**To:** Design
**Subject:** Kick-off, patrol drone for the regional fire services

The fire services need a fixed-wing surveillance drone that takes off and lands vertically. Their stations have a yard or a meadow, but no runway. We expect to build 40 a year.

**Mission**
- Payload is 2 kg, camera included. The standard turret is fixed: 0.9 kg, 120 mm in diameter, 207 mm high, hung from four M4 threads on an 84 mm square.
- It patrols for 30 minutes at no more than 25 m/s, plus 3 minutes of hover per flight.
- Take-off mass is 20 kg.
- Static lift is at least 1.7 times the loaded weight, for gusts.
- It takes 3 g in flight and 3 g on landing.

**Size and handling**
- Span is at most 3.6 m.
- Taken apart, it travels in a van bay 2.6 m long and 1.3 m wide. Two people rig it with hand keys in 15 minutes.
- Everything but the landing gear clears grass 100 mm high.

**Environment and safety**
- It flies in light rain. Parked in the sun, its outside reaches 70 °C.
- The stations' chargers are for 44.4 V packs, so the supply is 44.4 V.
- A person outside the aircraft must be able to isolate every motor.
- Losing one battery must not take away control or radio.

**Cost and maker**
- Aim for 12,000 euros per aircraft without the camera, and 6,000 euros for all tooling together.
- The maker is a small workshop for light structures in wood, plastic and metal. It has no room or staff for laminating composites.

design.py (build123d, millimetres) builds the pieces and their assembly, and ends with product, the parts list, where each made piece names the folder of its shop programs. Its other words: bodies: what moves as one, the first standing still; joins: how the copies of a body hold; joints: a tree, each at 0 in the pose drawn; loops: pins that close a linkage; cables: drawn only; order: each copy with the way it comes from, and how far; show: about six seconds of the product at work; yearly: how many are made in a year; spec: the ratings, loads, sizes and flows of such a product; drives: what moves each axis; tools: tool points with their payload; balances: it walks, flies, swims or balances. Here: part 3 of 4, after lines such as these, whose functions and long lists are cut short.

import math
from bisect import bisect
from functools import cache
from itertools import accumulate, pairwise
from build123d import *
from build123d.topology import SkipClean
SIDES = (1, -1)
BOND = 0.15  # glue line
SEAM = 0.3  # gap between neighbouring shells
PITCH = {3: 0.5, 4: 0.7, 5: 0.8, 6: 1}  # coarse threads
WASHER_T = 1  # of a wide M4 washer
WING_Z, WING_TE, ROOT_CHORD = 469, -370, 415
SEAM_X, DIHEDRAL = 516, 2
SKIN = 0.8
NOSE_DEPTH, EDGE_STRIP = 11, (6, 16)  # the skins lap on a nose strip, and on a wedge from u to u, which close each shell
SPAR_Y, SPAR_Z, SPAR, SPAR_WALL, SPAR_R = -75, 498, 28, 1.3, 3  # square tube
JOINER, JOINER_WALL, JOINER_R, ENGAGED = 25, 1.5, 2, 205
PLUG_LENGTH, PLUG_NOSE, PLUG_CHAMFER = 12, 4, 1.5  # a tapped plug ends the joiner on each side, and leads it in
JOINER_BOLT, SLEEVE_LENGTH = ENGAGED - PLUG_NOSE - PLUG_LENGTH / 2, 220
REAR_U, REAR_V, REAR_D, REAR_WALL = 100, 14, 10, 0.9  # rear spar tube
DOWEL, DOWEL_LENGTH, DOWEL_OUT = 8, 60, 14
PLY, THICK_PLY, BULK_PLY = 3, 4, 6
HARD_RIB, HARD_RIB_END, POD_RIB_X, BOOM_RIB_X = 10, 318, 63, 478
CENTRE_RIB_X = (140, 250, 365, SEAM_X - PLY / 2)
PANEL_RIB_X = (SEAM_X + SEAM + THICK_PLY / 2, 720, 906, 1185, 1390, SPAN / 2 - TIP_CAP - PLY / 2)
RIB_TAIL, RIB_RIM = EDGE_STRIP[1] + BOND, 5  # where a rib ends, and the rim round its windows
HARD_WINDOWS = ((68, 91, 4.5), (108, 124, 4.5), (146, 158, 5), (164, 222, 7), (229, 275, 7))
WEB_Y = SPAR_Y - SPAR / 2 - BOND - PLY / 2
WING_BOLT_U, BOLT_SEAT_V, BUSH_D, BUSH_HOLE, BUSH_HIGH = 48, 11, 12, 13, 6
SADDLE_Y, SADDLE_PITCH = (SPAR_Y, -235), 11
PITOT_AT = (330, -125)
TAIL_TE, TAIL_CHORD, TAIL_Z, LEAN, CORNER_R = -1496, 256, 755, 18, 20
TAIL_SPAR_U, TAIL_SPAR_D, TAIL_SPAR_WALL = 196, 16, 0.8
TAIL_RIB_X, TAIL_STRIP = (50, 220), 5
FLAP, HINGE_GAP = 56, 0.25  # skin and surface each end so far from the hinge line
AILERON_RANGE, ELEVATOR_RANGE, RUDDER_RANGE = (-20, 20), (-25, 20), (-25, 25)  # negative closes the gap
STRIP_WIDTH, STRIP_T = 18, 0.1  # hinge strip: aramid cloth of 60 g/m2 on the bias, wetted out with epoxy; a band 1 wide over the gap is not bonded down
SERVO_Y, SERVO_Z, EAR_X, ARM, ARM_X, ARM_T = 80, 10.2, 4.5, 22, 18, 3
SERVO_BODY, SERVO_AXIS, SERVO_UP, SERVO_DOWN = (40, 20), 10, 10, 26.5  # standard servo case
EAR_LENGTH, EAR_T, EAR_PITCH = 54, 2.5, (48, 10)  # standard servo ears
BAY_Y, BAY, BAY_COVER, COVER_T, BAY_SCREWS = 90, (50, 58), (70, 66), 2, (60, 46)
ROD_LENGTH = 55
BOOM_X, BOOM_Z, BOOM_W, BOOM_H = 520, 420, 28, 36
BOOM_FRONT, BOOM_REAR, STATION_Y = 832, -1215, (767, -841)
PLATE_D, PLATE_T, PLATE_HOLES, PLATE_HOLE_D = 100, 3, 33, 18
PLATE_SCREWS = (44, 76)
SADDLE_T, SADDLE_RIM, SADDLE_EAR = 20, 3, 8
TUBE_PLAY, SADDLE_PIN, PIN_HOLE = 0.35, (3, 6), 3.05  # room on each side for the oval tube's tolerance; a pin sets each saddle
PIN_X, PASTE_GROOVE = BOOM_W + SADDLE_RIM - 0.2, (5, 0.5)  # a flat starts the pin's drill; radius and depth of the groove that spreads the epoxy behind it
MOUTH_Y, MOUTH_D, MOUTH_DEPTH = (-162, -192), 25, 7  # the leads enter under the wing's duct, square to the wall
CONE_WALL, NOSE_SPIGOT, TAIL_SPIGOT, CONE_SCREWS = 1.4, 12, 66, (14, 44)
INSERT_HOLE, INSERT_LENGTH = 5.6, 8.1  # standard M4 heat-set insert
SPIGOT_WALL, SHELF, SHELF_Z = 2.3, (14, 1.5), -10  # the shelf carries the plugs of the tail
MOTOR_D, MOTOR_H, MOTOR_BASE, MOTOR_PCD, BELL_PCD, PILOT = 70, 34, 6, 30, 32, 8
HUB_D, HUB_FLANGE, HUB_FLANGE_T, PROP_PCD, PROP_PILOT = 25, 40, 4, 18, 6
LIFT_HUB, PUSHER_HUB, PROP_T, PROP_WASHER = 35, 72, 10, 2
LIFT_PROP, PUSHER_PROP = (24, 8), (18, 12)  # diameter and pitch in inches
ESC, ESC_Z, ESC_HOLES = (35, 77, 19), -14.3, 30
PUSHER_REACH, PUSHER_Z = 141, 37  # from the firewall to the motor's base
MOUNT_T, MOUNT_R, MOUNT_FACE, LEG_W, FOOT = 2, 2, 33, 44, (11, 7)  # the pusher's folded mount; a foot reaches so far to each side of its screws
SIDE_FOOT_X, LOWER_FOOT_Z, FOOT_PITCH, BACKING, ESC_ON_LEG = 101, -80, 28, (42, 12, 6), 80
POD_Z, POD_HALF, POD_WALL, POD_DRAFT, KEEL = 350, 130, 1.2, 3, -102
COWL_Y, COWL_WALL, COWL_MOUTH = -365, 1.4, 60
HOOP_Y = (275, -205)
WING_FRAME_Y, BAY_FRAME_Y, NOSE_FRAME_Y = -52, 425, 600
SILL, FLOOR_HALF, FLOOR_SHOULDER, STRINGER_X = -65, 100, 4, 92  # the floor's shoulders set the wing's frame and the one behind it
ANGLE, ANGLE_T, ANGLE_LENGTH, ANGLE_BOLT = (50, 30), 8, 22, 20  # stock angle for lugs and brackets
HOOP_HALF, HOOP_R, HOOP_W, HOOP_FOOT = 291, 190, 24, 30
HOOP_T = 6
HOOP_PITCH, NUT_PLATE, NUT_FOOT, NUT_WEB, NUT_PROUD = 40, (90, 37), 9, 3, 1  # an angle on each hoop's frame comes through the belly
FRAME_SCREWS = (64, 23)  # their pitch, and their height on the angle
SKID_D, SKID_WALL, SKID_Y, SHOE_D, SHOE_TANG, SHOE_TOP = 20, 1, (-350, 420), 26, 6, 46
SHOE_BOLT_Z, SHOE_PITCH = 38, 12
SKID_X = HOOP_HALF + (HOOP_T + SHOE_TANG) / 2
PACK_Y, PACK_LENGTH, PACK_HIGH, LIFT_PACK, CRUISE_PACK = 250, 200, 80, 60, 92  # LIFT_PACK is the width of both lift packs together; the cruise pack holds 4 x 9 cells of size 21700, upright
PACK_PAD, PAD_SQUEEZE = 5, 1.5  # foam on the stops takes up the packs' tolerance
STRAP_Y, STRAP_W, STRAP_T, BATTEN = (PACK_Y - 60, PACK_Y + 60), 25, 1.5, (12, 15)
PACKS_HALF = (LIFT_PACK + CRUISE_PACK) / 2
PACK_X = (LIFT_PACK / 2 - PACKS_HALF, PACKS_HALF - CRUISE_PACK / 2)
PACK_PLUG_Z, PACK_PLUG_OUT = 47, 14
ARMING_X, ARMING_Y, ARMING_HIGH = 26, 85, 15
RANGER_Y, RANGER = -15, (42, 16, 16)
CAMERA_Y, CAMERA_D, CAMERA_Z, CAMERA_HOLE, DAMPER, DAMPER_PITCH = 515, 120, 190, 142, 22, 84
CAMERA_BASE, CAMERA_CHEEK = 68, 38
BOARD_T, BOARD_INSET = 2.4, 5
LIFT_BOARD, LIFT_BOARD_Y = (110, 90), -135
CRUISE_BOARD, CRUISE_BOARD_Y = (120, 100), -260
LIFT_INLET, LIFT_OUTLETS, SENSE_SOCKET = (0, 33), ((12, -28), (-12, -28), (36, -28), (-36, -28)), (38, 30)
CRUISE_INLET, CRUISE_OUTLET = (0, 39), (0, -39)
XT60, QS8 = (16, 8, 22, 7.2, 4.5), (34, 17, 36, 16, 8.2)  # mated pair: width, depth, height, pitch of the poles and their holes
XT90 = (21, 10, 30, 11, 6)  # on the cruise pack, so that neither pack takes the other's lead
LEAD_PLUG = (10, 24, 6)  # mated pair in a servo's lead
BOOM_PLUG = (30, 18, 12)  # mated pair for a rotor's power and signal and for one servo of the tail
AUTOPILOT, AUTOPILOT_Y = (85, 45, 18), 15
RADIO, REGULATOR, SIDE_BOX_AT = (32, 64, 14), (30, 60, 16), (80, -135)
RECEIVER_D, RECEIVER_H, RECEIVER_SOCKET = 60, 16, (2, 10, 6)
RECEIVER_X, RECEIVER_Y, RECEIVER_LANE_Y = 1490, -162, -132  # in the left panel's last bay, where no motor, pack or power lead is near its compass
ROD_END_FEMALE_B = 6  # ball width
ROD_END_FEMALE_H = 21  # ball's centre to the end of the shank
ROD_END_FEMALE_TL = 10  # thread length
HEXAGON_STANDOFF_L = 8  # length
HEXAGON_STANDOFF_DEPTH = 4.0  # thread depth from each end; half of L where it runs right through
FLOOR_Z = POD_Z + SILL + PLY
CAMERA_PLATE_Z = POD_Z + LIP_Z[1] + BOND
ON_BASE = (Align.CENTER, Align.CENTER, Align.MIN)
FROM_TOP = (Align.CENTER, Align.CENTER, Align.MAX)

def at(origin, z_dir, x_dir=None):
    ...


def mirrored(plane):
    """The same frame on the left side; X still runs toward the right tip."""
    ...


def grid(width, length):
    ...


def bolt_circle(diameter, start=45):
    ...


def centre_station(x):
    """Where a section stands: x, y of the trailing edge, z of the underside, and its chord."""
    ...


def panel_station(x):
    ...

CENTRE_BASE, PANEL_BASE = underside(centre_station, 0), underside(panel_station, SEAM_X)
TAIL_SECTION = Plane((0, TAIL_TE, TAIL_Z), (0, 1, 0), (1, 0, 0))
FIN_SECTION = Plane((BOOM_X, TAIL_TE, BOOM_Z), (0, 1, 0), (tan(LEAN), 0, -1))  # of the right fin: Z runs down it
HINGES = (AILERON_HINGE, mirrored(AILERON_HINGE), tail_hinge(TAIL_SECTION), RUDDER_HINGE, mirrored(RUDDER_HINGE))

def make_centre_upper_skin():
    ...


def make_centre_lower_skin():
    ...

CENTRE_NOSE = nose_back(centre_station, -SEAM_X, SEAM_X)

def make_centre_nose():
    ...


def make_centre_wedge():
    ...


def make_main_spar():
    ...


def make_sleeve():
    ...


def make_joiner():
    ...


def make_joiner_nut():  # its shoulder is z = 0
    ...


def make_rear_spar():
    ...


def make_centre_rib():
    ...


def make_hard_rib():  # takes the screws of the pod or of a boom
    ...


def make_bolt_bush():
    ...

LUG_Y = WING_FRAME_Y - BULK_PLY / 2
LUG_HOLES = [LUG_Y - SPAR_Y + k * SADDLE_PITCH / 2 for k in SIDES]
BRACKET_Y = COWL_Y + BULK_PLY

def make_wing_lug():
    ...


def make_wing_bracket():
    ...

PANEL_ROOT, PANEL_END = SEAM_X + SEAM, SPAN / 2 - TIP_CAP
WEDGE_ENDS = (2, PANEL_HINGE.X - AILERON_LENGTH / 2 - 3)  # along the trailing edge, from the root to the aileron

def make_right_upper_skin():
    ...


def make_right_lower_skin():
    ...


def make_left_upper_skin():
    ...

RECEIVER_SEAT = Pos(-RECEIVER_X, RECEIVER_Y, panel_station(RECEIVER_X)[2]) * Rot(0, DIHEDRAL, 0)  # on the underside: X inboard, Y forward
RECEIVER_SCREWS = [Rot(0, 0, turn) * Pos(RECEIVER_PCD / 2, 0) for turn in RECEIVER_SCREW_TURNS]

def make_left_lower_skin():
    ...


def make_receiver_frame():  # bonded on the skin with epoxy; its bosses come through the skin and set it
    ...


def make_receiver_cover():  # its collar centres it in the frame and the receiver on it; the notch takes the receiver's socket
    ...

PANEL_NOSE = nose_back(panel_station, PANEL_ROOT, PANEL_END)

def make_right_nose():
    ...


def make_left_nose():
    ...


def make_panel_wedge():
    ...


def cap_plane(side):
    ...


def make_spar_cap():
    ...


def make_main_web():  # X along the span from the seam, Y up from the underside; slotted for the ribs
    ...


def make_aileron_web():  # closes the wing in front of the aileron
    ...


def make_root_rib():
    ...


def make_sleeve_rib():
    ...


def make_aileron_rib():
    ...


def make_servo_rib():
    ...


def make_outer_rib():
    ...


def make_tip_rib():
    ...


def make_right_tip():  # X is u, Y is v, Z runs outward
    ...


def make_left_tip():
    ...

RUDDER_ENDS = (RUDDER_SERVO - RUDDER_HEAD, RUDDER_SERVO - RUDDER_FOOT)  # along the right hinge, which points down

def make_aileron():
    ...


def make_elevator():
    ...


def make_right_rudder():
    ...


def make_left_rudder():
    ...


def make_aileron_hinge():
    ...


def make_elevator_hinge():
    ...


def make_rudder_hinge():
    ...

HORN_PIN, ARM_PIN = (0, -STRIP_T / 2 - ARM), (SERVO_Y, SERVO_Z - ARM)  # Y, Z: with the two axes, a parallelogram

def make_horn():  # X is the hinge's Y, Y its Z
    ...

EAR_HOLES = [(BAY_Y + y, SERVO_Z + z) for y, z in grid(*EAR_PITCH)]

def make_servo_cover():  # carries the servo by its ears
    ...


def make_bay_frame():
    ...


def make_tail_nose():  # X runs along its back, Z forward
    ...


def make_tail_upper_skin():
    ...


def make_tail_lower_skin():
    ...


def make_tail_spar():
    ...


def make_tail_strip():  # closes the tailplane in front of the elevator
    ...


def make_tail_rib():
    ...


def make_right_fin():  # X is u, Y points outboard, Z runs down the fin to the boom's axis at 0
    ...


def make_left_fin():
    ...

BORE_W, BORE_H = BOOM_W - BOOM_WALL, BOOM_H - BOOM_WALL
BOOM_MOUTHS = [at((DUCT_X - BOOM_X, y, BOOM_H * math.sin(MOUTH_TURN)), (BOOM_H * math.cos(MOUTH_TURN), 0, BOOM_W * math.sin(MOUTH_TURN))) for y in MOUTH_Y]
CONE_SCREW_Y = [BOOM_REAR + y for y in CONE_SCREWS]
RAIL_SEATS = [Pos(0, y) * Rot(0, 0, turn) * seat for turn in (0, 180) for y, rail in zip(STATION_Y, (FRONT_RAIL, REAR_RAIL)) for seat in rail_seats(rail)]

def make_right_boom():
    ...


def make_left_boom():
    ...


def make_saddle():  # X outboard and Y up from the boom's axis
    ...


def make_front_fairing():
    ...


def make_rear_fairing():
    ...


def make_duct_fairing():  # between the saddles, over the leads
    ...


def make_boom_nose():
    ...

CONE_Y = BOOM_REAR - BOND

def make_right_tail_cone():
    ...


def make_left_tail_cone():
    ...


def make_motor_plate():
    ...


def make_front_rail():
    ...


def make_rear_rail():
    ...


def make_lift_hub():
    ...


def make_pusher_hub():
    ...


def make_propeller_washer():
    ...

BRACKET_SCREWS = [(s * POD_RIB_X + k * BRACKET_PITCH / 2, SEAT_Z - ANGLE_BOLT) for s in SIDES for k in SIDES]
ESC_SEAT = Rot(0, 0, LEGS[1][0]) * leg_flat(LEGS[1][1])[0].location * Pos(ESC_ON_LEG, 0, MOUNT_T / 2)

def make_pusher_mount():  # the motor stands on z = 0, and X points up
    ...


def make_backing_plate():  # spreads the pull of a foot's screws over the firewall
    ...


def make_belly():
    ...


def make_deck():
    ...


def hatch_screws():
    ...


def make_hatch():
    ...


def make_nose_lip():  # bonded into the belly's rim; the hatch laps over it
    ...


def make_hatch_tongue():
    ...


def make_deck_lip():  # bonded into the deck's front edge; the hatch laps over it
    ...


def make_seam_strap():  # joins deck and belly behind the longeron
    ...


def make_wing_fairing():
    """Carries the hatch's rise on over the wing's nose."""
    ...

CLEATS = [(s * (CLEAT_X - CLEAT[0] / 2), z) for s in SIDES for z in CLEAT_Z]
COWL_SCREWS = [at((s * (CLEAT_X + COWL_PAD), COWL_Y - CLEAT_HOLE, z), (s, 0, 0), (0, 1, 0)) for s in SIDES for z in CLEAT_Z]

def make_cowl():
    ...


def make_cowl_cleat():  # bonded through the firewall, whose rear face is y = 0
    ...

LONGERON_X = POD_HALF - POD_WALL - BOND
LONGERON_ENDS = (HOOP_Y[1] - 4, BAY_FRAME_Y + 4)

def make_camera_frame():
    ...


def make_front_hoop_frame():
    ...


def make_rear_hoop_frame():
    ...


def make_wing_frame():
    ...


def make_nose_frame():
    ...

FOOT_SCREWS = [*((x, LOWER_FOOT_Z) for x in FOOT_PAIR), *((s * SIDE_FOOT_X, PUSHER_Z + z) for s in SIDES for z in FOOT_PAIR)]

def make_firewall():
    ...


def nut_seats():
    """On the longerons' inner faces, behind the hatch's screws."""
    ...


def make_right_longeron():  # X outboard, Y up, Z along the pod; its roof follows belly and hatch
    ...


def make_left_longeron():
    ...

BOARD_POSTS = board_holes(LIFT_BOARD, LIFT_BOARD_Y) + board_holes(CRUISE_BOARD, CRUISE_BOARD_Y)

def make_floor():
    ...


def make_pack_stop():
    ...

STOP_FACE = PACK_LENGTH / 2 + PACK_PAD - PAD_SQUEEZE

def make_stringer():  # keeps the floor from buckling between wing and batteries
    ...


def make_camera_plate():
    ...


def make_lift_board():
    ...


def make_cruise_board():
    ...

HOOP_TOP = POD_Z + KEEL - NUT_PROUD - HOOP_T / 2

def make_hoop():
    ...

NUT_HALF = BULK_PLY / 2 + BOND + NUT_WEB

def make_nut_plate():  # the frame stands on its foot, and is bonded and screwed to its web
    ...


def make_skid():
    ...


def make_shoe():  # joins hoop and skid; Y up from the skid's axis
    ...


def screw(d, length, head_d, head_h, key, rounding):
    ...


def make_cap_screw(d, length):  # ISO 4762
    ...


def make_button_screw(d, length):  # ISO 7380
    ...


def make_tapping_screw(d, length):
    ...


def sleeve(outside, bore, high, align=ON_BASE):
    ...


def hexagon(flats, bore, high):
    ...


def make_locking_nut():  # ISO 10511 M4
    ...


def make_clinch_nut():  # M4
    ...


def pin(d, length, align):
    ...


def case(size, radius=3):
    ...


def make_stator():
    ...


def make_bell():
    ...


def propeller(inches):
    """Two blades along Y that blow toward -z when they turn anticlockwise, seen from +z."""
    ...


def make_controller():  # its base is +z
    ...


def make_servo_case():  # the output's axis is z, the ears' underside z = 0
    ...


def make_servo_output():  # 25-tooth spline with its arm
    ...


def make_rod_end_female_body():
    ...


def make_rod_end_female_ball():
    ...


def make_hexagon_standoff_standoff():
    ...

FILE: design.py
def make_grommet():  # edging strip as it lies in a mouth of the right boom, whose axis is y
    lip, reach = 1.2, 2
    mouth = Pos(0, -MOUTH_Y[0]) * BOOM_MOUTHS[0]

    def ring_in(outside, inside, d):
        with BuildPart() as ring:
            with BuildSketch(Plane.XZ):
                Ellipse(BOOM_W + outside, BOOM_H + outside)
                Ellipse(BORE_W - inside, BORE_H - inside, mode=Mode.SUBTRACT)
            extrude(amount=MOUTH_D, both=True)
            with Locations(mouth):
                Cylinder(d / 2, 4 * MOUTH_DEPTH, mode=Mode.INTERSECT)
        return ring.part

    with BuildPart() as groove:
        add(ring_in(0.03, 0.03, MOUTH_D + 3 * reach))
        with Locations(mouth):
            Cylinder(MOUTH_D / 2 - 0.03, 4 * MOUTH_DEPTH, mode=Mode.SUBTRACT)
    with BuildPart() as grommet:
        add(ring_in(lip, lip, MOUTH_D + 2 * reach))
        add(groove.part, mode=Mode.SUBTRACT)
        with Locations(mouth):
            Cylinder(MOUTH_D / 2 - lip, 4 * MOUTH_DEPTH, mode=Mode.SUBTRACT)
    return grommet.part


def make_skid_plug():
    with BuildPart() as plug:
        Cylinder(SKID_D / 2, 5, align=ON_BASE)
        fillet(plug.edges().group_by(Axis.Z)[-1], 4)
        Cylinder(SKID_D / 2 - SKID_WALL + 0.05, 12, align=FROM_TOP)
    return plug.part


def pack(width, plug, mode=Mode.ADD):  # with its plug, or with a socket cut into its rear
    with BuildPart() as battery:
        Box(width, PACK_LENGTH, PACK_HIGH, align=ON_BASE)
        fillet(battery.edges().filter_by(Axis.Z), 4)
        with Locations((0, -PACK_LENGTH / 2, PACK_PLUG_Z)):
            Box(plug[0], 2 * PACK_PLUG_OUT, plug[1], mode=mode)
    return battery.part


def make_lift_coupler():  # joins the two lift packs, whose rear faces are y = 0
    with BuildPart() as coupler:
        with Locations((0, -PACK_PLUG_OUT / 2, 0)):
            Box(LIFT_PACK / 2 + QS8[1], PACK_PLUG_OUT, QS8[0])
        with Locations([(s * LIFT_PACK / 4, PACK_PLUG_OUT / 2, 0) for s in SIDES]):
            Box(QS8[1], PACK_PLUG_OUT, QS8[0])
    return coupler.part


def make_pack_pad():
    with BuildPart() as pad:
        Box(2 * PACKS_HALF, PACK_PAD, BATTEN[1] - 1, align=ON_BASE)
    return pad.part


def make_strap():
    with BuildPart() as strap:
        with BuildSketch(Plane.XZ):
            RectangleRounded(2 * (PACKS_HALF + STRAP_T), PACK_HIGH + PLY + 2 * STRAP_T, STRAP_T)
            Rectangle(2 * PACKS_HALF, PACK_HIGH + PLY, mode=Mode.SUBTRACT)
        extrude(amount=STRAP_W / 2, both=True)
    return strap.part


def make_arming_socket():
    with BuildPart() as socket:
        with BuildSketch():
            RectangleRounded(QS8[0] + 12, QS8[1] + 8, 3)
        extrude(amount=2.5)
        with BuildSketch(Plane.XY.offset(-4)):
            RectangleRounded(*QS8[:2], 3.5)
        extrude(amount=ARMING_HIGH + 4)
        with Locations([(s * QS8[3] / 2, 0, -4) for s in SIDES]):
            Hole(4, 12)
    return socket.part


def make_arming_plug():
    with BuildPart() as plug:
        with BuildSketch(Plane.XY.offset(-4)):
            RectangleRounded(*QS8[:2], 3.5)
        extrude(amount=-26)
        with Locations([(s * QS8[3] / 2, 0, -4) for s in SIDES]):
            Cylinder(4, 11, align=ON_BASE)
        with Locations(at((0, 0, -23), (0, 1, 0))):  # for a streamer
            Hole(3.5)
    return plug.part


def make_camera_base():  # hangs from z = 0
    with BuildPart() as base:
        with BuildSketch():
            RectangleRounded(DAMPER_PITCH + 20, DAMPER_PITCH + 20, 10)
        extrude(amount=-8)
        with GridLocations(DAMPER_PITCH, DAMPER_PITCH, 2, 2):
            Hole(2)
        Cylinder(CAMERA_D / 2 - 12, CAMERA_BASE, align=FROM_TOP)
        with Locations((0, 0, -CAMERA_BASE)):
            Hole(15.05, 12)
    return base.part


CAMERA_TOP = CAMERA_PLATE_Z - DAMPER


def make_camera_yoke():  # about the middle of the ball
    neck = CAMERA_TOP - CAMERA_BASE - SEAM - CAMERA_Z
    with BuildPart() as room:
        Sphere(CAMERA_D / 2 + 0.6, rotation=(0, 90, 0))
        Box(2 * CAMERA_CHEEK + 0.6, 2 * CAMERA_D, 2 * CAMERA_D, mode=Mode.INTERSECT)
    with BuildPart() as yoke:
        Sphere(CAMERA_D / 2, rotation=(0, 90, 0))
        Cylinder(CAMERA_D / 2 - 4, neck, align=ON_BASE)
        Cylinder(15, neck + 11, align=ON_BASE)
        add(room.part, mode=Mode.SUBTRACT)
        Cylinder(8.05, 2 * CAMERA_CHEEK + 18, rotation=(0, 90, 0), mode=Mode.SUBTRACT)
    return yoke.part


def make_camera_head():
    with BuildPart() as head:
        Sphere(CAMERA_D / 2, rotation=(0, 90, 0))
        Box(2 * CAMERA_CHEEK, 2 * CAMERA_D, 2 * CAMERA_D, mode=Mode.INTERSECT)
        Cylinder(8, 2 * CAMERA_CHEEK + 16, rotation=(0, 90, 0))
        for x, d in ((-14, 32), (19, 22)):  # daylight and thermal lens
            with Locations(at((x, CAMERA_D / 2, 0), (0, 1, 0))):
                Hole(d / 2, 14)
    return head.part


def make_damper():  # loops of steel rope between two bars; four of them carry the turret at 15 Hz, and hold it in tension too
    bar = (10, 14, 6)
    with BuildPart() as damper:
        with Locations((0, 0, 0), (0, 0, DAMPER - bar[2])):
            Box(*bar, align=ON_BASE)
        with Locations([at((0, k * bar[1] / 3, DAMPER / 2), (0, 1, 0)) for k in SIDES]):
            Torus((DAMPER - bar[2]) / 2, 0.6)
        Cylinder(2, 7, align=FROM_TOP)
        with Locations((0, 0, DAMPER)):
            Hole(2, bar[2])
    return damper.part


def make_pitot():
    with BuildPart() as probe:
        Cylinder(11, 3, align=FROM_TOP)
        Cylinder(3.5, 6, align=ON_BASE)
        with BuildLine(Plane.YZ) as path:
            FilletPolyline((0, 0), (0, -45), (140, -45), radius=20)
        with BuildSketch():
            Circle(3)
        sweep(path=path.line)
        with Locations(at((0, 140, -45), (0, 1, 0))):
            Hole(1, 15)
    return probe.part


def make_radio():
    with BuildPart() as radio:
        add(case(RADIO))
        with Locations((0, -RADIO[1] / 2 + 8, RADIO[2])):  # aerial
            Cylinder(4, 110, align=ON_BASE)
    return radio.part


def make_receiver():
    with BuildPart() as receiver:
        Cylinder(RECEIVER_D / 2, RECEIVER_H, align=ON_BASE)
        fillet(receiver.edges().group_by(Axis.Z)[-1], 5)
        with Locations((RECEIVER_D / 2, 0, RECEIVER_H / 2)):  # keyed socket
            Box(2 * RECEIVER_SOCKET[0], *RECEIVER_SOCKET[1:])
    return receiver.part


# ---------------------------------------------------------------- places

UP, DOWN, FORE, AFT, RIGHT, LEFT = (0, 0, 1), (0, 0, -1), (0, 1, 0), (0, -1, 0), (1, 0, 0), (-1, 0, 0)
POD = Pos(0, 0, POD_Z)
BOOMS = [Pos(s * BOOM_X, 0, BOOM_Z) for s in SIDES]
STATIONS = [boom * Pos(0, y) for y in STATION_Y for boom in BOOMS]  # front right, front left, rear right, rear left
MOUNTS = [*(station * Pos(0, 0, PLATE_T) for station in STATIONS), at((0, COWL_Y - PUSHER_REACH, POD_Z + PUSHER_Z), AFT, UP)]  # the motors' bases

BELLS = [mount * Pos(0, 0, MOTOR_H) for mount in MOUNTS]
PROPS = [bell * Pos(0, 0, length) for bell, length in zip(BELLS, (*[LIFT_HUB] * 4, PUSHER_HUB))]
PUSHER_ESC = MOUNTS[4] * ESC_SEAT * Pos(0, 0, ESC[2] / 2) * Rot(0, 180, 0)
SIDED_BOOMS = [boom * Rot(0, 90 - 90 * s, 0) for boom, s in zip(BOOMS, SIDES)]  # X points outboard
FLAPS = [hinge.location for hinge in HINGES]  # right aileron, left aileron, elevator, right rudder, left rudder
LINK_X = ARM_X + ARM_T + ROD_END_FEMALE_B / 2
LINK_PINS = [Vector(LINK_X, *p) for p in (ARM_PIN, HORN_PIN)]
ROD_WAY = (LINK_PINS[1] - LINK_PINS[0]).normalized()
KEEL_TOP = POD_Z + KEEL + POD_WALL + 0.05
BOARD_TOP = FLOOR_Z + HEXAGON_STANDOFF_L + BOARD_T
POWER_PLUGS = [(x, LIFT_BOARD_Y + y) for x, y in LIFT_OUTLETS] + [(x, CRUISE_BOARD_Y + y) for x, y in (CRUISE_INLET, CRUISE_OUTLET)]
LIFT_PLUG = (LIFT_INLET[0], LIFT_BOARD_Y + LIFT_INLET[1])
LEAD_PLUGS = [  # where panels and tail come off, in the order of the surfaces
    *(Vector(s * (PANEL_ROOT + LEAD_PLUG[1] / 2), sum(MOUTH_Y) / 2, panel_station(PANEL_RIB_X[0])[2] + SKIN + RIB_RIM + 1.05) for s in SIDES),
    *(Vector(s * (BOOM_X + k * 9.5), CONE_Y + TAIL_SPIGOT - LEAD_PLUG[1] / 2, BOOM_Z + SHELF_Z) for s, k in ((-1, -1), (1, 1), (-1, 1)))]
RECEIVER_PLUG = Vector(LEAD_PLUGS[1].X, RECEIVER_LANE_Y, LEAD_PLUGS[1].Z)  # beside the left aileron's
BOOM_PLUGS = [Vector(s * (BOOM_RIB_X + HARD_RIB - BOOM_PLUG[0] / 2), y, WING_Z + SKIN + HARD_WINDOWS[3][2] + 0.05) for s in SIDES for y in MOUTH_Y]
FRAME_HOLES = [Vector(s * FRAME_SCREWS[0] / 2, y, HOOP_TOP + HOOP_T / 2 + FRAME_SCREWS[1]) for y in HOOP_Y for s in SIDES]
MOUNT_SEATS = [at((x, COWL_Y - MOUNT_T, POD_Z + z), AFT) for x, z in BRACKET_SCREWS + FOOT_SCREWS]
BACKING_SEATS = [at((0, BRACKET_Y, POD_Z + LOWER_FOOT_Z), FORE, RIGHT), *(at((s * SIDE_FOOT_X, BRACKET_Y, POD_Z + PUSHER_Z), FORE, UP) for s in SIDES)]


def across(y, thickness, x=0, z=POD_Z):
    """A flat piece standing across the aircraft, its middle at y."""
    return at((x, y + thickness / 2, z), AFT, RIGHT)


def rib_at(station, x, thickness):
    _, y, z, _ = station(abs(x))
    return at((x - thickness / 2, y, z), RIGHT, FORE)


def panel_ribs(k, piece):
    return [rib_at(panel_station, s * PANEL_RIB_X[k], THICK_PLY if k == 0 else PLY) * piece for s in SIDES]


def each(places, piece):
    return [place * piece for place in places]


if __name__ == "__main__":
    assembly = Compound(children=[
        POD * make_belly(),  # Belly-1
        POD * make_deck(),  # Deck-1
        POD * make_hatch(),  # Hatch-1
        POD * make_cowl(),  # Cowl-1
        across(COWL_Y + BULK_PLY / 2, BULK_PLY) * make_firewall(),  # Firewall-1
        across(HOOP_Y[1], BULK_PLY) * make_rear_hoop_frame(),  # Rear hoop frame-1
        across(WING_FRAME_Y, BULK_PLY) * make_wing_frame(),  # Wing frame-1
        across(HOOP_Y[0], BULK_PLY) * make_front_hoop_frame(),  # Front hoop frame-1
        across(BAY_FRAME_Y, THICK_PLY) * make_camera_frame(),  # Camera frame-1
        across(NOSE_FRAME_Y, THICK_PLY) * make_nose_frame(),  # Nose frame-1
        across(sum(LONGERON_ENDS) / 2, 0, LONGERON_X) * make_right_longeron(),  # Right longeron-1
        across(sum(LONGERON_ENDS) / 2, 0, -LONGERON_X) * make_left_longeron(),  # Left longeron-1
        Pos(0, 0, FLOOR_Z - PLY) * make_floor(),  # Floor-1
        Pos(0, CAMERA_Y, CAMERA_PLATE_Z) * make_camera_plate(),  # Camera plate-1
        *each([Pos(0, PACK_Y + k * (STOP_FACE + BATTEN[0] / 2), FLOOR_Z) for k in SIDES], make_pack_stop()),  # Pack stop
        *each([Pos(0, PACK_Y + k * (STOP_FACE - PACK_PAD / 2), FLOOR_Z + 1) for k in SIDES], make_pack_pad()),  # Pack pad
        *each([Pos(s * STRINGER_X, (HOOP_Y[0] + WING_FRAME_Y) / 2, FLOOR_Z - PLY - BATTEN[1]) * Rot(0, 0, 90) for s in SIDES], make_stringer()),  # Stringer
        *each([Pos(s * POD_RIB_X, BRACKET_Y, WING_Z) * Rot(0, 180, 0) for s in SIDES], make_wing_bracket()),  # Wing bracket
        *each(MOUNT_SEATS[:4], make_cap_screw(4, 16)),  # Bracket screw
        *each([POD * place for place in hatch_screws()], screw(4, 8, 10, 2.2, 2.5, 1.2)),  # Hatch screw
        *each([POD * place for place in nut_seats()], make_clinch_nut()),  # Hatch nut
        POD * make_hatch_tongue(),  # Hatch tongue-1
        POD * make_nose_lip(),  # Nose lip-1
        POD * make_deck_lip(),  # Deck lip-1
        *each([POD * Rot(0, turn, 0) for turn in (0, 180)], make_seam_strap()),  # Seam strap
        *each([Pos(x, COWL_Y, POD_Z + z) for x, z in CLEATS], make_cowl_cleat()),  # Cowl cleat
        *each([POD * place for place in COWL_SCREWS], make_button_screw(3, 8)),  # Cowl screw

        *each([Pos(0, y) for y in HOOP_Y], make_hoop()),  # Hoop
        *each([Pos(0, y, HOOP_TOP + HOOP_T / 2) for y in HOOP_Y], make_nut_plate()),  # Nut plate
        *each([at(p + Vector(0, NUT_HALF), FORE) for p in FRAME_HOLES], make_cap_screw(4, 16)),  # Frame screw
        *each([at(p - Vector(0, BULK_PLY / 2), AFT) for p in FRAME_HOLES], sleeve(12, 4.3, WASHER_T)),  # Frame washer
        *each([at(p - Vector(0, BULK_PLY / 2 + WASHER_T), AFT) for p in FRAME_HOLES], make_locking_nut()),  # Frame nut
        *each([at((s * HOOP_PITCH / 2, y, HOOP_TOP - HOOP_T / 2), DOWN) for y in HOOP_Y for s in SIDES], make_cap_screw(6, 14)),  # Hoop screw
        *each([Pos(s * SKID_X, sum(SKID_Y) / 2, SHOE_D / 2) * Rot(0, 0, 90) for s in SIDES], make_skid()),  # Skid
        *each([across(y, HOOP_W, s * SKID_X, SHOE_D / 2) for s in SIDES for y in HOOP_Y], make_shoe()),  # Shoe
        *each([at((s * (HOOP_HALF - HOOP_T / 2), y + k * SHOE_PITCH / 2, SHOE_BOLT_Z), (-s, 0, 0)) for s in SIDES for y in HOOP_Y for k in SIDES], make_button_screw(4, 12)),  # Shoe screw
        *each([at((s * SKID_X, y, SHOE_D / 2), way) for s in SIDES for y, way in zip(SKID_Y, (AFT, FORE))], make_skid_plug()),  # Skid plug

        CENTRE_BASE.location * make_centre_upper_skin(),  # Centre upper skin-1
        CENTRE_BASE.location * make_centre_lower_skin(),  # Centre lower skin-1
        CENTRE_NOSE.location * make_centre_nose(),  # Centre nose-1
        CENTRE_BASE.location * make_centre_wedge(),  # Centre wedge-1
        POD * make_wing_fairing(),  # Wing fairing-1
        Pos(0, SPAR_Y, SPAR_Z) * make_main_spar(),  # Main spar-1
        Pos(0, WING_TE + REAR_U, WING_Z + REAR_V) * make_rear_spar(),  # Rear spar-1
        *each([rib_at(centre_station, s * x, HARD_RIB) for x in (POD_RIB_X, BOOM_RIB_X) for s in SIDES], make_hard_rib()),  # Hard rib
        *each([rib_at(centre_station, s * x, PLY) for x in CENTRE_RIB_X for s in SIDES], make_centre_rib()),  # Centre rib
        *each([at((s * (SEAM_X + DOWEL_OUT), WING_TE + REAR_U, WING_Z + REAR_V), (-s, 0, 0)) for s in SIDES], pin(DOWEL, DOWEL_LENGTH, ON_BASE)),  # Dowel
        *each([Pos(s * POD_RIB_X, LUG_Y, WING_Z) * Rot(180, 0, 0) for s in SIDES], make_wing_lug()),  # Wing lug
        *each([at((s * POD_RIB_X, LUG_Y - y, WING_Z - ANGLE_T), DOWN) for s in SIDES for y in LUG_HOLES], make_cap_screw(5, 20)),  # Lug screw
        *each([Pos(s * POD_RIB_X, WING_TE + WING_BOLT_U, WING_Z + BOLT_SEAT_V) for s in SIDES], make_bolt_bush()),  # Bolt bush
        *each([Pos(s * POD_RIB_X, WING_TE + WING_BOLT_U, WING_Z + BOLT_SEAT_V + BUSH_HIGH) for s in SIDES], make_cap_screw(6, 25)),  # Rear wing bolt
        *each([at((s * POD_RIB_X, LUG_Y + BULK_PLY, WING_Z - ANGLE_BOLT), FORE) for s in SIDES], sleeve(12, 6.4, 1.6)),  # Wing washer
        *each([at((s * POD_RIB_X, LUG_Y + BULK_PLY + 1.6, WING_Z - ANGLE_BOLT), FORE) for s in SIDES], make_cap_screw(6, 16)),  # Front wing bolt
        Pos(*PITOT_AT, WING_Z) * make_pitot(),  # Pitot probe-1
        *each([Pos(s * SEAM_X, SPAR_Y, SPAR_Z) for s in SIDES], make_joiner()),  # Joiner
        *each([at((s * (SEAM_X + k * (ENGAGED - PLUG_NOSE)), SPAR_Y, SPAR_Z), (-s * k, 0, 0), UP) for k in SIDES for s in SIDES], make_joiner_nut()),  # Joiner nut
        *each([at((s * (SEAM_X + k * JOINER_BOLT), SPAR_Y, SPAR_Z - SPAR / 2), DOWN) for k in SIDES for s in SIDES], make_cap_screw(5, 16)),  # Joiner bolt

        PANEL_BASE.location * make_right_upper_skin(),  # Right upper skin-1
        PANEL_BASE.location * make_right_lower_skin(),  # Right lower skin-1
        mirrored(PANEL_BASE).location * make_left_upper_skin(),  # Left upper skin-1
        mirrored(PANEL_BASE).location * make_left_lower_skin(),  # Left lower skin-1
        PANEL_NOSE.location * make_right_nose(),  # Right nose-1
        mirrored(PANEL_NOSE).location * make_left_nose(),  # Left nose-1
        *each([base.location * Pos(s * sum(WEDGE_ENDS) / 2, 0) for base, s in zip((PANEL_BASE, mirrored(PANEL_BASE)), SIDES)], make_panel_wedge()),  # Panel wedge
        *each([at((s * (PANEL_ROOT + SLEEVE_LENGTH / 2), SPAR_Y, SPAR_Z), UP, (s, 0, 0)) for s in SIDES], make_sleeve()),  # Sleeve
        *each([plane.location for k in SIDES for plane in (cap_plane(k), mirrored(cap_plane(k)))], make_spar_cap()),  # Spar cap
        *each([at((s * SEAM_X, WEB_Y + s * PLY / 2, WING_Z), (0, -s, 0), (s, 0, 0)) for s in SIDES], make_main_web()),  # Main web
        *each([flap * at((0, HINGE_GAP + PLY * (s > 0), 0), (0, -s, 0), (s, 0, 0)) for flap, s in zip(FLAPS, SIDES)], make_aileron_web()),  # Aileron web
        *panel_ribs(0, make_root_rib()),  # Root rib
        *panel_ribs(1, make_sleeve_rib()),  # Sleeve rib
        *panel_ribs(2, make_aileron_rib()),  # Aileron rib
        *panel_ribs(3, make_servo_rib()),  # Servo rib
        *panel_ribs(4, make_outer_rib()),  # Outer rib
        *panel_ribs(5, make_tip_rib()),  # Tip rib
        rib_at(panel_station, PANEL_END, -2 * BOND) * make_right_tip(),  # Right tip-1
        rib_at(panel_station, -PANEL_END, 2 * BOND) * make_left_tip(),  # Left tip-1

        BOOMS[0] * make_right_boom(),  # Right boom-1
        BOOMS[1] * make_left_boom(),  # Left boom-1
        *each([at((s * BOOM_X, y + s * SADDLE_T / 2, BOOM_Z), (0, -s, 0), (s, 0, 0)) for y in SADDLE_Y for s in SIDES], make_saddle()),  # Saddle
        *each([at((s * BOOM_RIB_X, y + k * SADDLE_PITCH / 2, WING_Z - SADDLE_EAR), DOWN) for s in SIDES for y in SADDLE_Y for k in SIDES], make_cap_screw(5, 20)),  # Saddle screw
        *each(BOOMS, make_front_fairing()),  # Front fairing
        *each(BOOMS, make_duct_fairing()),  # Duct fairing
        *each(BOOMS, make_rear_fairing()),  # Rear fairing
        *each([boom * Pos(0, BOOM_FRONT + BOND) for boom in BOOMS], make_boom_nose()),  # Boom nose
        *each([boom * Pos(0, y) * Rot(0, 0, turn) for boom, turn in zip(BOOMS, (0, 180)) for y in MOUTH_Y], make_grommet()),  # Grommet
        *each([boom * Pos(PIN_X, y) * Rot(0, -90, 0) for y in SADDLE_Y for boom in SIDED_BOOMS], pin(*SADDLE_PIN, ON_BASE)),  # Saddle pin
        *each([station * Rot(0, 0, turn) for station in STATIONS[:2] for turn in (0, 180)], make_front_rail()),  # Front rail
        *each([station * Rot(0, 0, turn) for station in STATIONS[2:] for turn in (0, 180)], make_rear_rail()),  # Rear rail
        *each([boom * seat for boom in BOOMS for seat in RAIL_SEATS], make_button_screw(3, 8)),  # Rail screw
        *each([boom * at((0, y, -BOOM_H), DOWN) for boom in BOOMS for y in CONE_SCREW_Y], make_button_screw(4, 8)),  # Boom screw
        *each([Pos(p) for p in BOOM_PLUGS], case(BOOM_PLUG, 2)),  # Boom plug

        MOUNTS[4] * make_pusher_mount(),  # Pusher mount-1
        *each(BACKING_SEATS, make_backing_plate()),  # Backing plate
        *each(MOUNT_SEATS[4:], make_cap_screw(4, 14)),  # Foot screw
        *each(STATIONS, make_motor_plate()),  # Motor plate
        *each([mount * Pos(x, y) for mount in MOUNTS[:4] for x, y in grid(*PLATE_SCREWS)], make_button_screw(4, 10)),  # Plate screw
        *each(MOUNTS[:4], make_stator()),  # Motor stator
        *each(MOUNTS[:4], make_bell()),  # Motor bell
        MOUNTS[4] * make_stator(),  # Pusher stator-1
        MOUNTS[4] * make_bell(),  # Pusher bell-1
        *each([mount * at((x, y, -t), DOWN) for mount, t in zip(MOUNTS, (*[PLATE_T] * 4, MOUNT_T)) for x, y in bolt_circle(MOTOR_PCD)], make_cap_screw(4, 8)),  # Motor screw
        *each([*(station * Pos(0, 0, ESC_Z) for station in STATIONS), PUSHER_ESC], make_controller()),  # Motor controller
        *each([PUSHER_ESC * Pos(0, k * ESC_HOLES / 2, ESC[2] / 2 + MOUNT_T) for k in SIDES], make_button_screw(3, 6)),  # Controller screw
        *each(BELLS[:4], make_lift_hub()),  # Lift hub
        BELLS[4] * make_pusher_hub(),  # Pusher hub-1
        *each([bell * Pos(x, y, HUB_FLANGE_T) for bell in BELLS for x, y in bolt_circle(BELL_PCD, 0)], make_cap_screw(3, 8)),  # Hub screw
        *each([PROPS[0], PROPS[3]], propeller(LIFT_PROP)),  # Anticlockwise propeller
        *each([PROPS[1], PROPS[2]], mirror(propeller(LIFT_PROP), Plane.YZ)),  # Clockwise propeller
        PROPS[4] * mirror(propeller(PUSHER_PROP), Plane.YZ),  # Pusher propeller-1
        *each([prop * Pos(0, 0, PROP_T) for prop in PROPS], make_propeller_washer()),  # Propeller washer
        *each([prop * Pos(x, y, PROP_T + PROP_WASHER) for prop in PROPS for x, y in bolt_circle(PROP_PCD)], make_cap_screw(3, 20)),  # Propeller screw

        Pos(0, TAIL_TE, TAIL_Z) * make_tail_upper_skin(),  # Tail upper skin-1
        Pos(0, TAIL_TE, TAIL_Z) * Rot(0, 180, 0) * make_tail_lower_skin(),  # Tail lower skin-1
        Pos(0, TAIL_TE + TAIL_SPAR_U, TAIL_Z) * make_tail_spar(),  # Tail spar-1
        Pos(0, TAIL_TE, TAIL_Z) * make_tail_strip(),  # Tail strip-1
        at((0, TAIL_TE + TAIL_CHORD - NOSE_DEPTH, TAIL_Z), FORE, RIGHT) * make_tail_nose(),  # Tail nose-1
        *each([TAIL_SECTION.offset(s * x - PLY / 2).location for x in TAIL_RIB_X for s in SIDES], make_tail_rib()),  # Tail rib
        FIN_SECTION.location * make_right_fin(),  # Right fin-1
        mirrored(FIN_SECTION).location * Rot(0, 180, 0) * make_left_fin(),  # Left fin-1
        BOOMS[0] * Pos(0, CONE_Y) * make_right_tail_cone(),  # Right tail cone-1
        BOOMS[1] * Pos(0, CONE_Y) * make_left_tail_cone(),  # Left tail cone-1
        *each([boom * at((0, y, 0.3 - BORE_H), DOWN) for boom in BOOMS for y in CONE_SCREW_Y], sleeve(INSERT_HOLE, 4, INSERT_LENGTH, FROM_TOP)),  # Cone insert

        *each(FLAPS[:2], make_aileron()),  # Aileron
        FLAPS[2] * make_elevator(),  # Elevator-1
        FLAPS[3] * make_right_rudder(),  # Right rudder-1
        FLAPS[4] * make_left_rudder(),  # Left rudder-1
        *each([flap * Pos(0, 0, -STRIP_T) for flap in FLAPS[:2]], make_aileron_hinge()),  # Aileron hinge
        FLAPS[2] * Pos(0, 0, -STRIP_T) * make_elevator_hinge(),  # Elevator hinge-1
        *each([flap * Pos(s * sum(RUDDER_ENDS) / 2, 0, -STRIP_T) for flap, s in zip(FLAPS[3:], SIDES)], make_rudder_hinge()),  # Rudder hinge
        *each([flap * at((ARM_X, 0, 0), RIGHT, FORE) for flap in FLAPS], make_horn()),  # Horn
        *each([flap * Pos(0, 0, SKIN + 0.1) for flap in FLAPS[:3]], make_bay_frame()),  # Bay frame
        *each(FLAPS, make_servo_cover()),  # Servo cover
        *each([flap * at((x, BAY_Y + y, -COVER_T), DOWN) for flap in FLAPS for x, y in grid(*BAY_SCREWS)], make_tapping_screw(2.2, 9.5)),  # Cover screw
        *each([flap * at((EAR_X, SERVO_Y, SERVO_Z), RIGHT, FORE) for flap in FLAPS], make_servo_case()),  # Servo case
        *each([flap * at((EAR_X, SERVO_Y, SERVO_Z), RIGHT, FORE) for flap in FLAPS], make_servo_output()),  # Servo output
        *each([flap * at((EAR_X + EAR_T, y, z), RIGHT) for flap in FLAPS for y, z in EAR_HOLES], make_tapping_screw(2.9, 9.5)),  # Ear screw
        *each([flap * at((LINK_PINS[0] + LINK_PINS[1] + ROD_WAY * ROD_LENGTH) / 2, ROD_WAY) for flap in FLAPS], pin(3, ROD_LENGTH, FROM_TOP)),  # Pushrod
        *each([flap * at(p + ROD_WAY * k * ROD_END_FEMALE_H, ROD_WAY * k) for flap in FLAPS for p, k in zip(LINK_PINS, SIDES)], hexagon(5.5, 3, 2.4)),  # Lock nut
        *each([flap * at(p, ROD_WAY * -k, ROD_WAY.cross(Vector(RIGHT))) for flap in FLAPS for p, k in zip(LINK_PINS, SIDES)], make_rod_end_female_body()),  # Rod end
        *each([flap * at(p, UP, FORE) for flap in FLAPS for p in LINK_PINS], make_rod_end_female_ball()),  # Rod end ball
        *each([flap * at(p + Vector(ROD_END_FEMALE_B / 2, 0, 0), RIGHT) for flap in FLAPS for p in LINK_PINS], make_cap_screw(3, 10)),  # Link screw
        *each([Pos(p) * Rot(0, 0, 90 * (n < 2)) for n, p in enumerate(LEAD_PLUGS)], case(LEAD_PLUG, 1.5)),  # Lead plug

        *each([Pos(PACK_X[0] + s * LIFT_PACK / 4, PACK_Y, FLOOR_Z) for s in SIDES], pack(LIFT_PACK / 2, QS8[1::-1], Mode.SUBTRACT)),  # Lift battery
        Pos(PACK_X[0], PACK_Y - PACK_LENGTH / 2, FLOOR_Z + PACK_PLUG_Z) * make_lift_coupler(),  # Lift coupler-1
        Pos(PACK_X[1], PACK_Y, FLOOR_Z) * pack(CRUISE_PACK, XT90),  # Cruise battery-1
        *each([Pos(0, y, FLOOR_Z + (PACK_HIGH - PLY) / 2) for y in STRAP_Y], make_strap()),  # Battery strap
        *each([Pos(s * ARMING_X, ARMING_Y, KEEL_TOP) for s in SIDES], make_arming_socket()),  # Arming socket
        *each([Pos(s * ARMING_X, ARMING_Y, KEEL_TOP) for s in SIDES], make_arming_plug()),  # Arming plug
        Pos(0, LIFT_BOARD_Y, BOARD_TOP - BOARD_T) * make_lift_board(),  # Lift board-1
        Pos(0, CRUISE_BOARD_Y, BOARD_TOP - BOARD_T) * make_cruise_board(),  # Cruise board-1
        *each([Pos(x, y, FLOOR_Z) for x, y in BOARD_POSTS], make_hexagon_standoff_standoff()),  # Board post
        *each([at((x, y, z), way) for z, way in ((FLOOR_Z - PLY, DOWN), (BOARD_TOP, UP)) for x, y in BOARD_POSTS], make_button_screw(3, 6)),  # Board screw
        *each([Pos(x, y, BOARD_TOP) for x, y in POWER_PLUGS], case(XT60, 2)),  # Power plug
        Pos(*LIFT_PLUG, BOARD_TOP) * case(QS8, 3.5),  # Lift plug-1
        Pos(0, AUTOPILOT_Y, FLOOR_Z) * case(AUTOPILOT),  # Autopilot-1
        Pos(*SIDE_BOX_AT, FLOOR_Z) * make_radio(),  # Radio-1
        Pos(-SIDE_BOX_AT[0], SIDE_BOX_AT[1], FLOOR_Z) * case(REGULATOR),  # Servo regulator-1
        Pos(0, RANGER_Y, KEEL_TOP) * case(RANGER),  # Rangefinder-1
        RECEIVER_SEAT * make_receiver(),  # Satellite receiver-1
        RECEIVER_SEAT * make_receiver_frame(),  # Receiver frame-1
        RECEIVER_SEAT * make_receiver_cover(),  # Receiver cover-1
        *each([RECEIVER_SEAT * place * at((0, 0, -COVER_T), DOWN) for place in RECEIVER_SCREWS], make_tapping_screw(2.2, 9.5)),  # Receiver screw
        Pos(RECEIVER_PLUG) * Rot(0, 0, 90) * case(LEAD_PLUG, 1.5),  # Receiver plug-1
        *each([Pos(x, CAMERA_Y + y, CAMERA_TOP) for x, y in grid(DAMPER_PITCH, DAMPER_PITCH)], make_damper()),  # Damper
        *each([Pos(x, CAMERA_Y + y, CAMERA_PLATE_Z + PLY) for x, y in grid(DAMPER_PITCH, DAMPER_PITCH)], make_button_screw(4, 8)),  # Damper screw
        Pos(0, CAMERA_Y, CAMERA_TOP) * make_camera_base(),  # Camera base-1
        Pos(0, CAMERA_Y, CAMERA_Z) * make_camera_yoke(),  # Camera yoke-1
        Pos(0, CAMERA_Y, CAMERA_Z) * make_camera_head(),  # Camera head-1
    ])


# ---------------------------------------------------------------- materials and bought units

GREY, DARK, BARE = "#93a0af paint", "#1e2023 paint", "aluminium"
ALU, PROFILE, SPRING_ALU = "aluminium 6061-T6", "aluminium 6063-T6", "aluminium 7075-T6"


def made(material, finish, *names, **more):
    return {name: {"folder": name.lower().replace(" ", "_"), "material": material, "finish": finish, **more} for name in names}


def standard(code, *names, finish="stainless steel"):
    return {name: {"bought": code, "finish": finish} for name in names}


def unit(name, material, finish, grams, threads=()):
    return {"bought": name, "material": material, "finish": finish, "grams": grams, **({"threads": list(threads)} if threads else {})}


def thread(d, start, way, length, male=False):
    return {"male": male, "d": d, "pitch": PITCH[d], "from": list(start), "to": list(Vector(start) + Vector(way) * length)}


MOTOR = "brushless outrunner motor 6218, 160 KV, 44.4 V, 60 A, 2.6 kW"
PUSHER_MOTOR = "brushless outrunner motor 6218, 190 KV, 44.4 V, 60 A, 2.6 kW"
SERVO = "brushless servo, standard size, metal gears, IP67, 7.4 V, 2 N m, 0.11 s, with arm"
ROD_END = "female rod end M3, right-hand, bore 3, 2.4 kN"
TURRET = "camera gimbal with two brushless servo motors, daylight and thermal, 12 V 15 W"
ARMING = "anti-spark arming connector QS8-S with loop plug, 110 A, 300 A for 10 s"
BLADE = "#7c848d plastic"

pieces = {
    **made("ASA", GREY, "Belly", "Deck", "Hatch"),
    **made("plywood", GREY, "Centre upper skin", "Centre lower skin", "Right upper skin", "Right lower skin",
           "Left upper skin", "Left lower skin", "Tail upper skin", "Tail lower skin"),
    **made("PA12", GREY, "Cowl", "Wing fairing", "Right tip", "Left tip", "Front fairing", "Duct fairing", "Rear fairing", "Boom nose",
           "Right fin", "Left fin", "Right tail cone", "Left tail cone", "Servo cover"),
    **made("PA12", "white plastic", "Bay frame", "Nose lip", "Deck lip", "Seam strap", "Hatch tongue"),
    **made("plywood", "plywood", "Firewall", "Rear hoop frame", "Wing frame", "Front hoop frame", "Camera frame", "Nose frame", "Floor", "Camera plate",
           "Centre rib", "Main web", "Aileron web", "Root rib", "Sleeve rib", "Aileron rib", "Servo rib", "Outer rib", "Tip rib", "Tail rib"),
    **made("spruce", "spruce", "Spar cap", "Pack stop", "Stringer"),
    **made("spruce", GREY, "Tail strip"),

    **made("cedar", GREY, "Aileron", "Elevator", "Right rudder", "Left rudder", "Centre nose", "Right nose", "Left nose", "Tail nose"),
    **made("cedar", "cedar", "Centre wedge", "Panel wedge"),
    **made("fabric", "#93a0af fabric", "Aileron hinge", "Elevator hinge", "Rudder hinge", flexible=True),  # woven aramid
    **made(PROFILE, GREY, "Right boom", "Left boom"),
    **made(PROFILE, BARE, "Right longeron", "Left longeron"),
    **made(ALU, BARE, "Main spar", "Rear spar", "Sleeve", "Joiner", "Joiner nut", "Hard rib", "Wing lug", "Wing bracket", "Nut plate", "Shoe",
           "Front rail", "Rear rail", "Backing plate", "Lift hub", "Propeller washer", "Tail spar", "Horn", "Cowl cleat"),
    **made("aluminium 5052-H32", BARE, "Pusher mount"),
    **made(ALU, "#efe6d2 paint", "Motor plate"),
    **made(ALU, GREY, "Saddle"),
    **made(ALU, "black anodised", "Bolt bush", "Pusher hub", "Skid"),
    **made(SPRING_ALU, DARK, "Hoop"),
    **made("FR4", "green", "Lift board", "Cruise board"),
    **made("PA12", GREY, "Receiver cover"), **made("PA12", "white plastic", "Receiver frame"),
    # Screws in metal threads have a dry locking patch, which does not attack ASA; it is not drawn
    **standard("ISO4762 M3x8", "Hub screw"), **standard("ISO4762 M3x10", "Link screw"), **standard("ISO4762 M3x20", "Propeller screw"),
    **standard("ISO4762 M4x8", "Motor screw"), **standard("ISO4762 M4x14", "Foot screw"),
    **standard("ISO4762 M4x16", "Bracket screw", "Frame screw"), **standard("ISO4762 M6x14", "Hoop screw"), **standard("ISO4762 M5x16", "Joiner bolt"),
    **standard("ISO4762 M5x20", "Lug screw", "Saddle screw"), **standard("ISO4762 M6x16", "Front wing bolt"),
    **standard("ISO4762 M6x25", "Rear wing bolt", finish="black"),
    **standard("ISO7380 M3x6", "Board screw", "Controller screw"), **standard("ISO7380 M3x8", "Cowl screw", "Rail screw"),
    **standard("ISO7380 M4x8", "Boom screw", "Damper screw"), **standard("ISO7380 M4x10", "Plate screw"), **standard("ISO7380 M4x12", "Shoe screw"),
    **standard("TAPPING 2.2x9.5", "Cover screw"), **standard("TAPPING 2.9x9.5", "Ear screw"),
    **standard("TAPPING 2.2x9.5", "Receiver screw", finish="stainless steel 316"),  # A4, which is not magnetic
    **standard("ISO10511 M4", "Frame nut"), **standard("ISO7089 M6", "Wing washer"), **standard("ISO4032 M3", "Lock nut"), **standard("ROD M3x55", "Pushrod"),
    **standard("ISO2338 8x60", "Dowel"), **standard("ISO2338 3x6", "Saddle pin"), **standard("CLINCH M4", "Hatch nut"),
    "Hatch screw": unit("captive panel screw M4 x 8, head 10 across, with dry locking patch", "stainless steel", "stainless steel", 2, [thread(4, (0, 0, 0), DOWN, 8, male=True)]),
    "Frame washer": unit("wide washer ISO 7093 M4", "stainless steel", "stainless steel", 0.8),
    "Cone insert": unit("heat-set insert M4 x 8.1, knurled 6.3 across, for a hole of 5.6", "brass", "brass", 1, [thread(4, (0, 0, 0), DOWN, INSERT_LENGTH)]),
    **{f"{name} stator": unit(motor, "copper on silicon steel", "copper", 205, [thread(4, (x, y, 0), UP, MOTOR_BASE) for x, y in bolt_circle(MOTOR_PCD)])
       for name, motor in (("Motor", MOTOR), ("Pusher", PUSHER_MOTOR))},
    **{f"{name} bell": unit(motor, "aluminium and steel", BARE, 125, [thread(3, (x, y, MOTOR_H), DOWN, 5.5) for x, y in bolt_circle(BELL_PCD, 0)])
       for name, motor in (("Motor", MOTOR), ("Pusher", PUSHER_MOTOR))},
    "Motor controller": unit("brushless speed controller 12S, 60 A, 80 A peak, potted IP67, with brake, telemetry and keyed plugs", "aluminium", "black anodised", 73,
                             [thread(3, (0, k * ESC_HOLES / 2, ESC[2] / 2), DOWN, 5) for k in SIDES]),
    "Anticlockwise propeller": unit("propeller 24 x 8 inch, anticlockwise", "carbon composite", BLADE, 75),
    "Clockwise propeller": unit("propeller 24 x 8 inch, clockwise", "carbon composite", BLADE, 75),
    "Pusher propeller": unit("pusher propeller 18 x 12 inch", "carbon composite", BLADE, 55),
    "Servo case": unit(SERVO, "aluminium", "black anodised", 62),
    "Servo output": unit(SERVO, "steel and aluminium", "black anodised", 5, [thread(3, (0, -ARM, ARM_X - EAR_X), UP, ARM_T)]),
    "Rod end": unit(ROD_END, "zinc steel", "zinc steel", 4.5, [thread(3, (0, 0, -ROD_END_FEMALE_H), UP, ROD_END_FEMALE_TL)]),
    "Rod end ball": unit(ROD_END, "bearing steel", "chrome", 1.5),
    "Skid plug": unit("ribbed tube end plug for tube dia. 20 x 1", "LDPE", "black plastic", 3),
    "Grommet": unit("grommet edging strip for 1 to 1.5 mm sheet, 78 long", "rubber", "black", 1),
    "Lead plug": unit("keyed connector pair with latch, 3 poles, 5 A", "PA6", "black plastic", 2),
    "Receiver plug": unit("keyed connector pair with latch, 4 poles, 1 A", "PA6", "white plastic", 2),
    "Boom plug": unit("keyed connector pair with latch, 2 poles of 60 A and 6 signal poles", "PA6", "#d8b400 plastic", 10),
    "Lift battery": unit("lithium polymer battery pack 12S, 44.4 V, 3.25 Ah, 45 C, with 100 A fuse, protection board that cuts inward current above 10 A, thermistor and QS8 socket", "lithium polymer", "#24407a plastic", 1030),
    "Lift coupler": unit("parallel coupler with two QS8 plugs 30 apart on copper bars, potted, for 8 AWG leads", "PA6", "#d8b400 plastic", 60),
    "Cruise battery": unit("lithium-ion battery pack 12S3P, 44.4 V, 13.5 Ah, 90 A, with 80 A fuse, protection board, thermistor and XT90 plug", "lithium-ion", "#2a6a4a plastic", 2700),
    "Pack pad": unit("self-adhesive EPDM foam tape 14 x 5, 152 long", "foam", "black", 1),
    "Battery strap": unit("hook-and-loop battery strap 25 x 600", "fabric", "black", 14),
    "Arming socket": unit(ARMING, "PA6", "#d8b400 plastic", 22),
    "Arming plug": unit(ARMING, "PA6", "#c0281e plastic", 28),
    "Board post": unit("hexagon standoff M3 x 8, female-female, 5.5 across flats, brass", "brass", "brass", 1.41,
                       [thread(3, (0, 0, z), way, HEXAGON_STANDOFF_DEPTH) for z, way in ((0, UP), (HEXAGON_STANDOFF_L, DOWN))]),
    "Power plug": unit("keyed connector pair XT60, 60 A", "PA6", "#d8b400 plastic", 7),
    "Lift plug": unit("keyed connector pair QS8, 110 A, 300 A for 10 s", "PA6", "#d8b400 plastic", 40),
    "Autopilot": unit("autopilot with inertial unit and barometer, 14 outputs, CAN port, 5 V 3 W, on its damping pad", "aluminium", "#d9641e plastic", 80),
    "Radio": unit("telemetry and video radio with aerial, 12 V 8 W", "aluminium", "black anodised", 70),
    "Servo regulator": unit("switching regulator 12S to 7.4 V, 15 A", "aluminium", "#c0281e paint", 45),
    "Rangefinder": unit("laser rangefinder 40 m, 5 V 0.6 W", "ABS", "black plastic", 12),
    "Satellite receiver": unit("satellite receiver with compass, CAN port, 5 V 0.5 W", "ABS", "black plastic", 45),
    "Pitot probe": unit("pitot probe with airspeed sensor, 5 V 0.1 W", "aluminium", BARE, 20),
    "Damper": unit("wire rope isolator 22 high, 2 N/mm, M4 stud and tapped hole", "aluminium and stainless steel", BARE, 7, [thread(4, (0, 0, 0), DOWN, 7, male=True), thread(4, (0, 0, DAMPER), DOWN, 6)]),
    "Camera base": unit(TURRET, "aluminium", "black anodised", 260, [thread(4, (x, y, 0), DOWN, 8) for x, y in grid(DAMPER_PITCH, DAMPER_PITCH)]),
    "Camera yoke": unit(TURRET, "aluminium", GREY, 240),
    "Camera head": unit(TURRET, "aluminium", "#3a3f45 paint", 400),
}


# ---------------------------------------------------------------- what moves

def nth(name, n, count=1):
    """The n-th set of count copies."""
    return [f"{name}-{count * (n - 1) + k + 1}" for k in range(count)]


ROTORS = ("front right rotor", "front left rotor", "rear right rotor", "rear left rotor", "pusher")
PROP_COPIES = ("Anticlockwise propeller-1", "Clockwise propeller-1", "Clockwise propeller-2", "Anticlockwise propeller-2", "Pusher propeller-1")
MOTOR_COPIES = (*([f"Motor stator-{n}", f"Motor bell-{n}"] for n in range(1, 5)), ["Pusher stator-1", "Pusher bell-1"])
HUB_COPIES = (*nth("Lift hub", 1, 4), "Pusher hub-1")
SURFACES = ("right aileron", "left aileron", "elevator", "right rudder", "left rudder")
SURFACE_COPIES = ("Aileron-1", "Aileron-2", "Elevator-1", "Right rudder-1", "Left rudder-1")
STRIP_COPIES = ("Aileron hinge-1", "Aileron hinge-2", "Elevator hinge-1", "Rudder hinge-1", "Rudder hinge-2")
HINGED_SKINS = ("Right lower skin-1", "Left lower skin-1", "Tail lower skin-1", "Right fin-1", "Left fin-1")
SWINGS = (AILERON_RANGE, AILERON_RANGE, ELEVATOR_RANGE, RUDDER_RANGE, RUDDER_RANGE)

bodies, joints, loops, drives = {"airframe": ["Belly-1"]}, [], [], []
for n, (name, mount) in enumerate(zip(ROTORS, MOUNTS), 1):
    bodies[name] = [MOTOR_COPIES[n - 1][1], HUB_COPIES[n - 1], PROP_COPIES[n - 1], f"Propeller washer-{n}", *nth("Hub screw", n, 4), *nth("Propeller screw", n, 4)]
    joints.append({"name": name, "type": "hinge", "on": "airframe", "moves": name, "at": (mount * Pos(0, 0, MOTOR_H / 2)).position, "axis": Plane(mount).z_dir})
    drives.append({"joint": name, "by": MOTOR_COPIES[n - 1], "rated": 1.9, "peak": 3.5 if n < 5 else 3, "speed": 36000 if n < 5 else 44400})
for n, (name, hinge, swing) in enumerate(zip(SURFACES, HINGES, SWINGS), 1):
    place = lambda *p: hinge.from_local_coords(p)
    bodies[name] = [SURFACE_COPIES[n - 1], f"Horn-{n}", f"Rod end ball-{2 * n}", f"Link screw-{2 * n}"]
    bodies[f"{name} arm"] = [f"Servo output-{n}", f"Rod end ball-{2 * n - 1}", f"Link screw-{2 * n - 1}"]
    bodies[f"{name} rod"] = [f"Pushrod-{n}", *nth("Lock nut", n, 2), *nth("Rod end", n, 2)]
    joints += [
        {"name": name, "type": "hinge", "on": "airframe", "moves": name, "at": place(0, 0, -STRIP_T / 2), "axis": hinge.x_dir, "range": swing, "flexes": STRIP_COPIES[n - 1]},
        {"name": f"{name} arm", "type": "hinge", "on": "airframe", "moves": f"{name} arm", "at": place(EAR_X + SERVO_UP, SERVO_Y, SERVO_Z), "axis": hinge.x_dir},
        {"name": f"{name} rod", "type": "hinge", "on": f"{name} arm", "moves": f"{name} rod", "at": place(LINK_X, *ARM_PIN), "axis": hinge.x_dir}]
    loops.append({"between": [f"{name} rod", name], "at": place(LINK_X, *HORN_PIN), "axis": hinge.x_dir})
    drives.append({"joint": name, "by": [f"Servo case-{n}", f"Servo output-{n}"], "rated": 0.7, "peak": 2, "speed": 545})
bodies |= {"camera yoke": ["Camera yoke-1"], "camera head": ["Camera head-1"]}
joints += [
    {"name": "camera pan", "type": "hinge", "on": "airframe", "moves": "camera yoke", "at": (0, CAMERA_Y, CAMERA_TOP - CAMERA_BASE), "axis": UP, "range": [-170, 170]},
    {"name": "camera tilt", "type": "hinge", "on": "camera yoke", "moves": "camera head", "at": (0, CAMERA_Y, CAMERA_Z), "axis": RIGHT, "range": [-90, 15]}]
drives += [
    {"joint": "camera pan", "by": ["Camera base-1", "Camera yoke-1"], "rated": 0.2, "peak": 0.4, "speed": 120},
    {"joint": "camera tilt", "by": ["Camera yoke-1", "Camera head-1"], "rated": 0.2, "peak": 0.4, "speed": 120}]


# ---------------------------------------------------------------- bonded and pressed joints

def glued(one, *others):
    return [[one, other, "glue"] for other in others]


FLOOR_FRAMES = ("Rear hoop frame-1", "Wing frame-1", "Front hoop frame-1", "Camera frame-1")
CENTRE_RIBS = (*nth("Hard rib", 1, 4), *nth("Centre rib", 1, 8))
PANEL_RIBS = ("Root rib", "Sleeve rib", "Aileron rib", "Servo rib", "Outer rib", "Tip rib")
TAIL_RIBS, FINS = nth("Tail rib", 1, 4), ("Right fin-1", "Left fin-1")
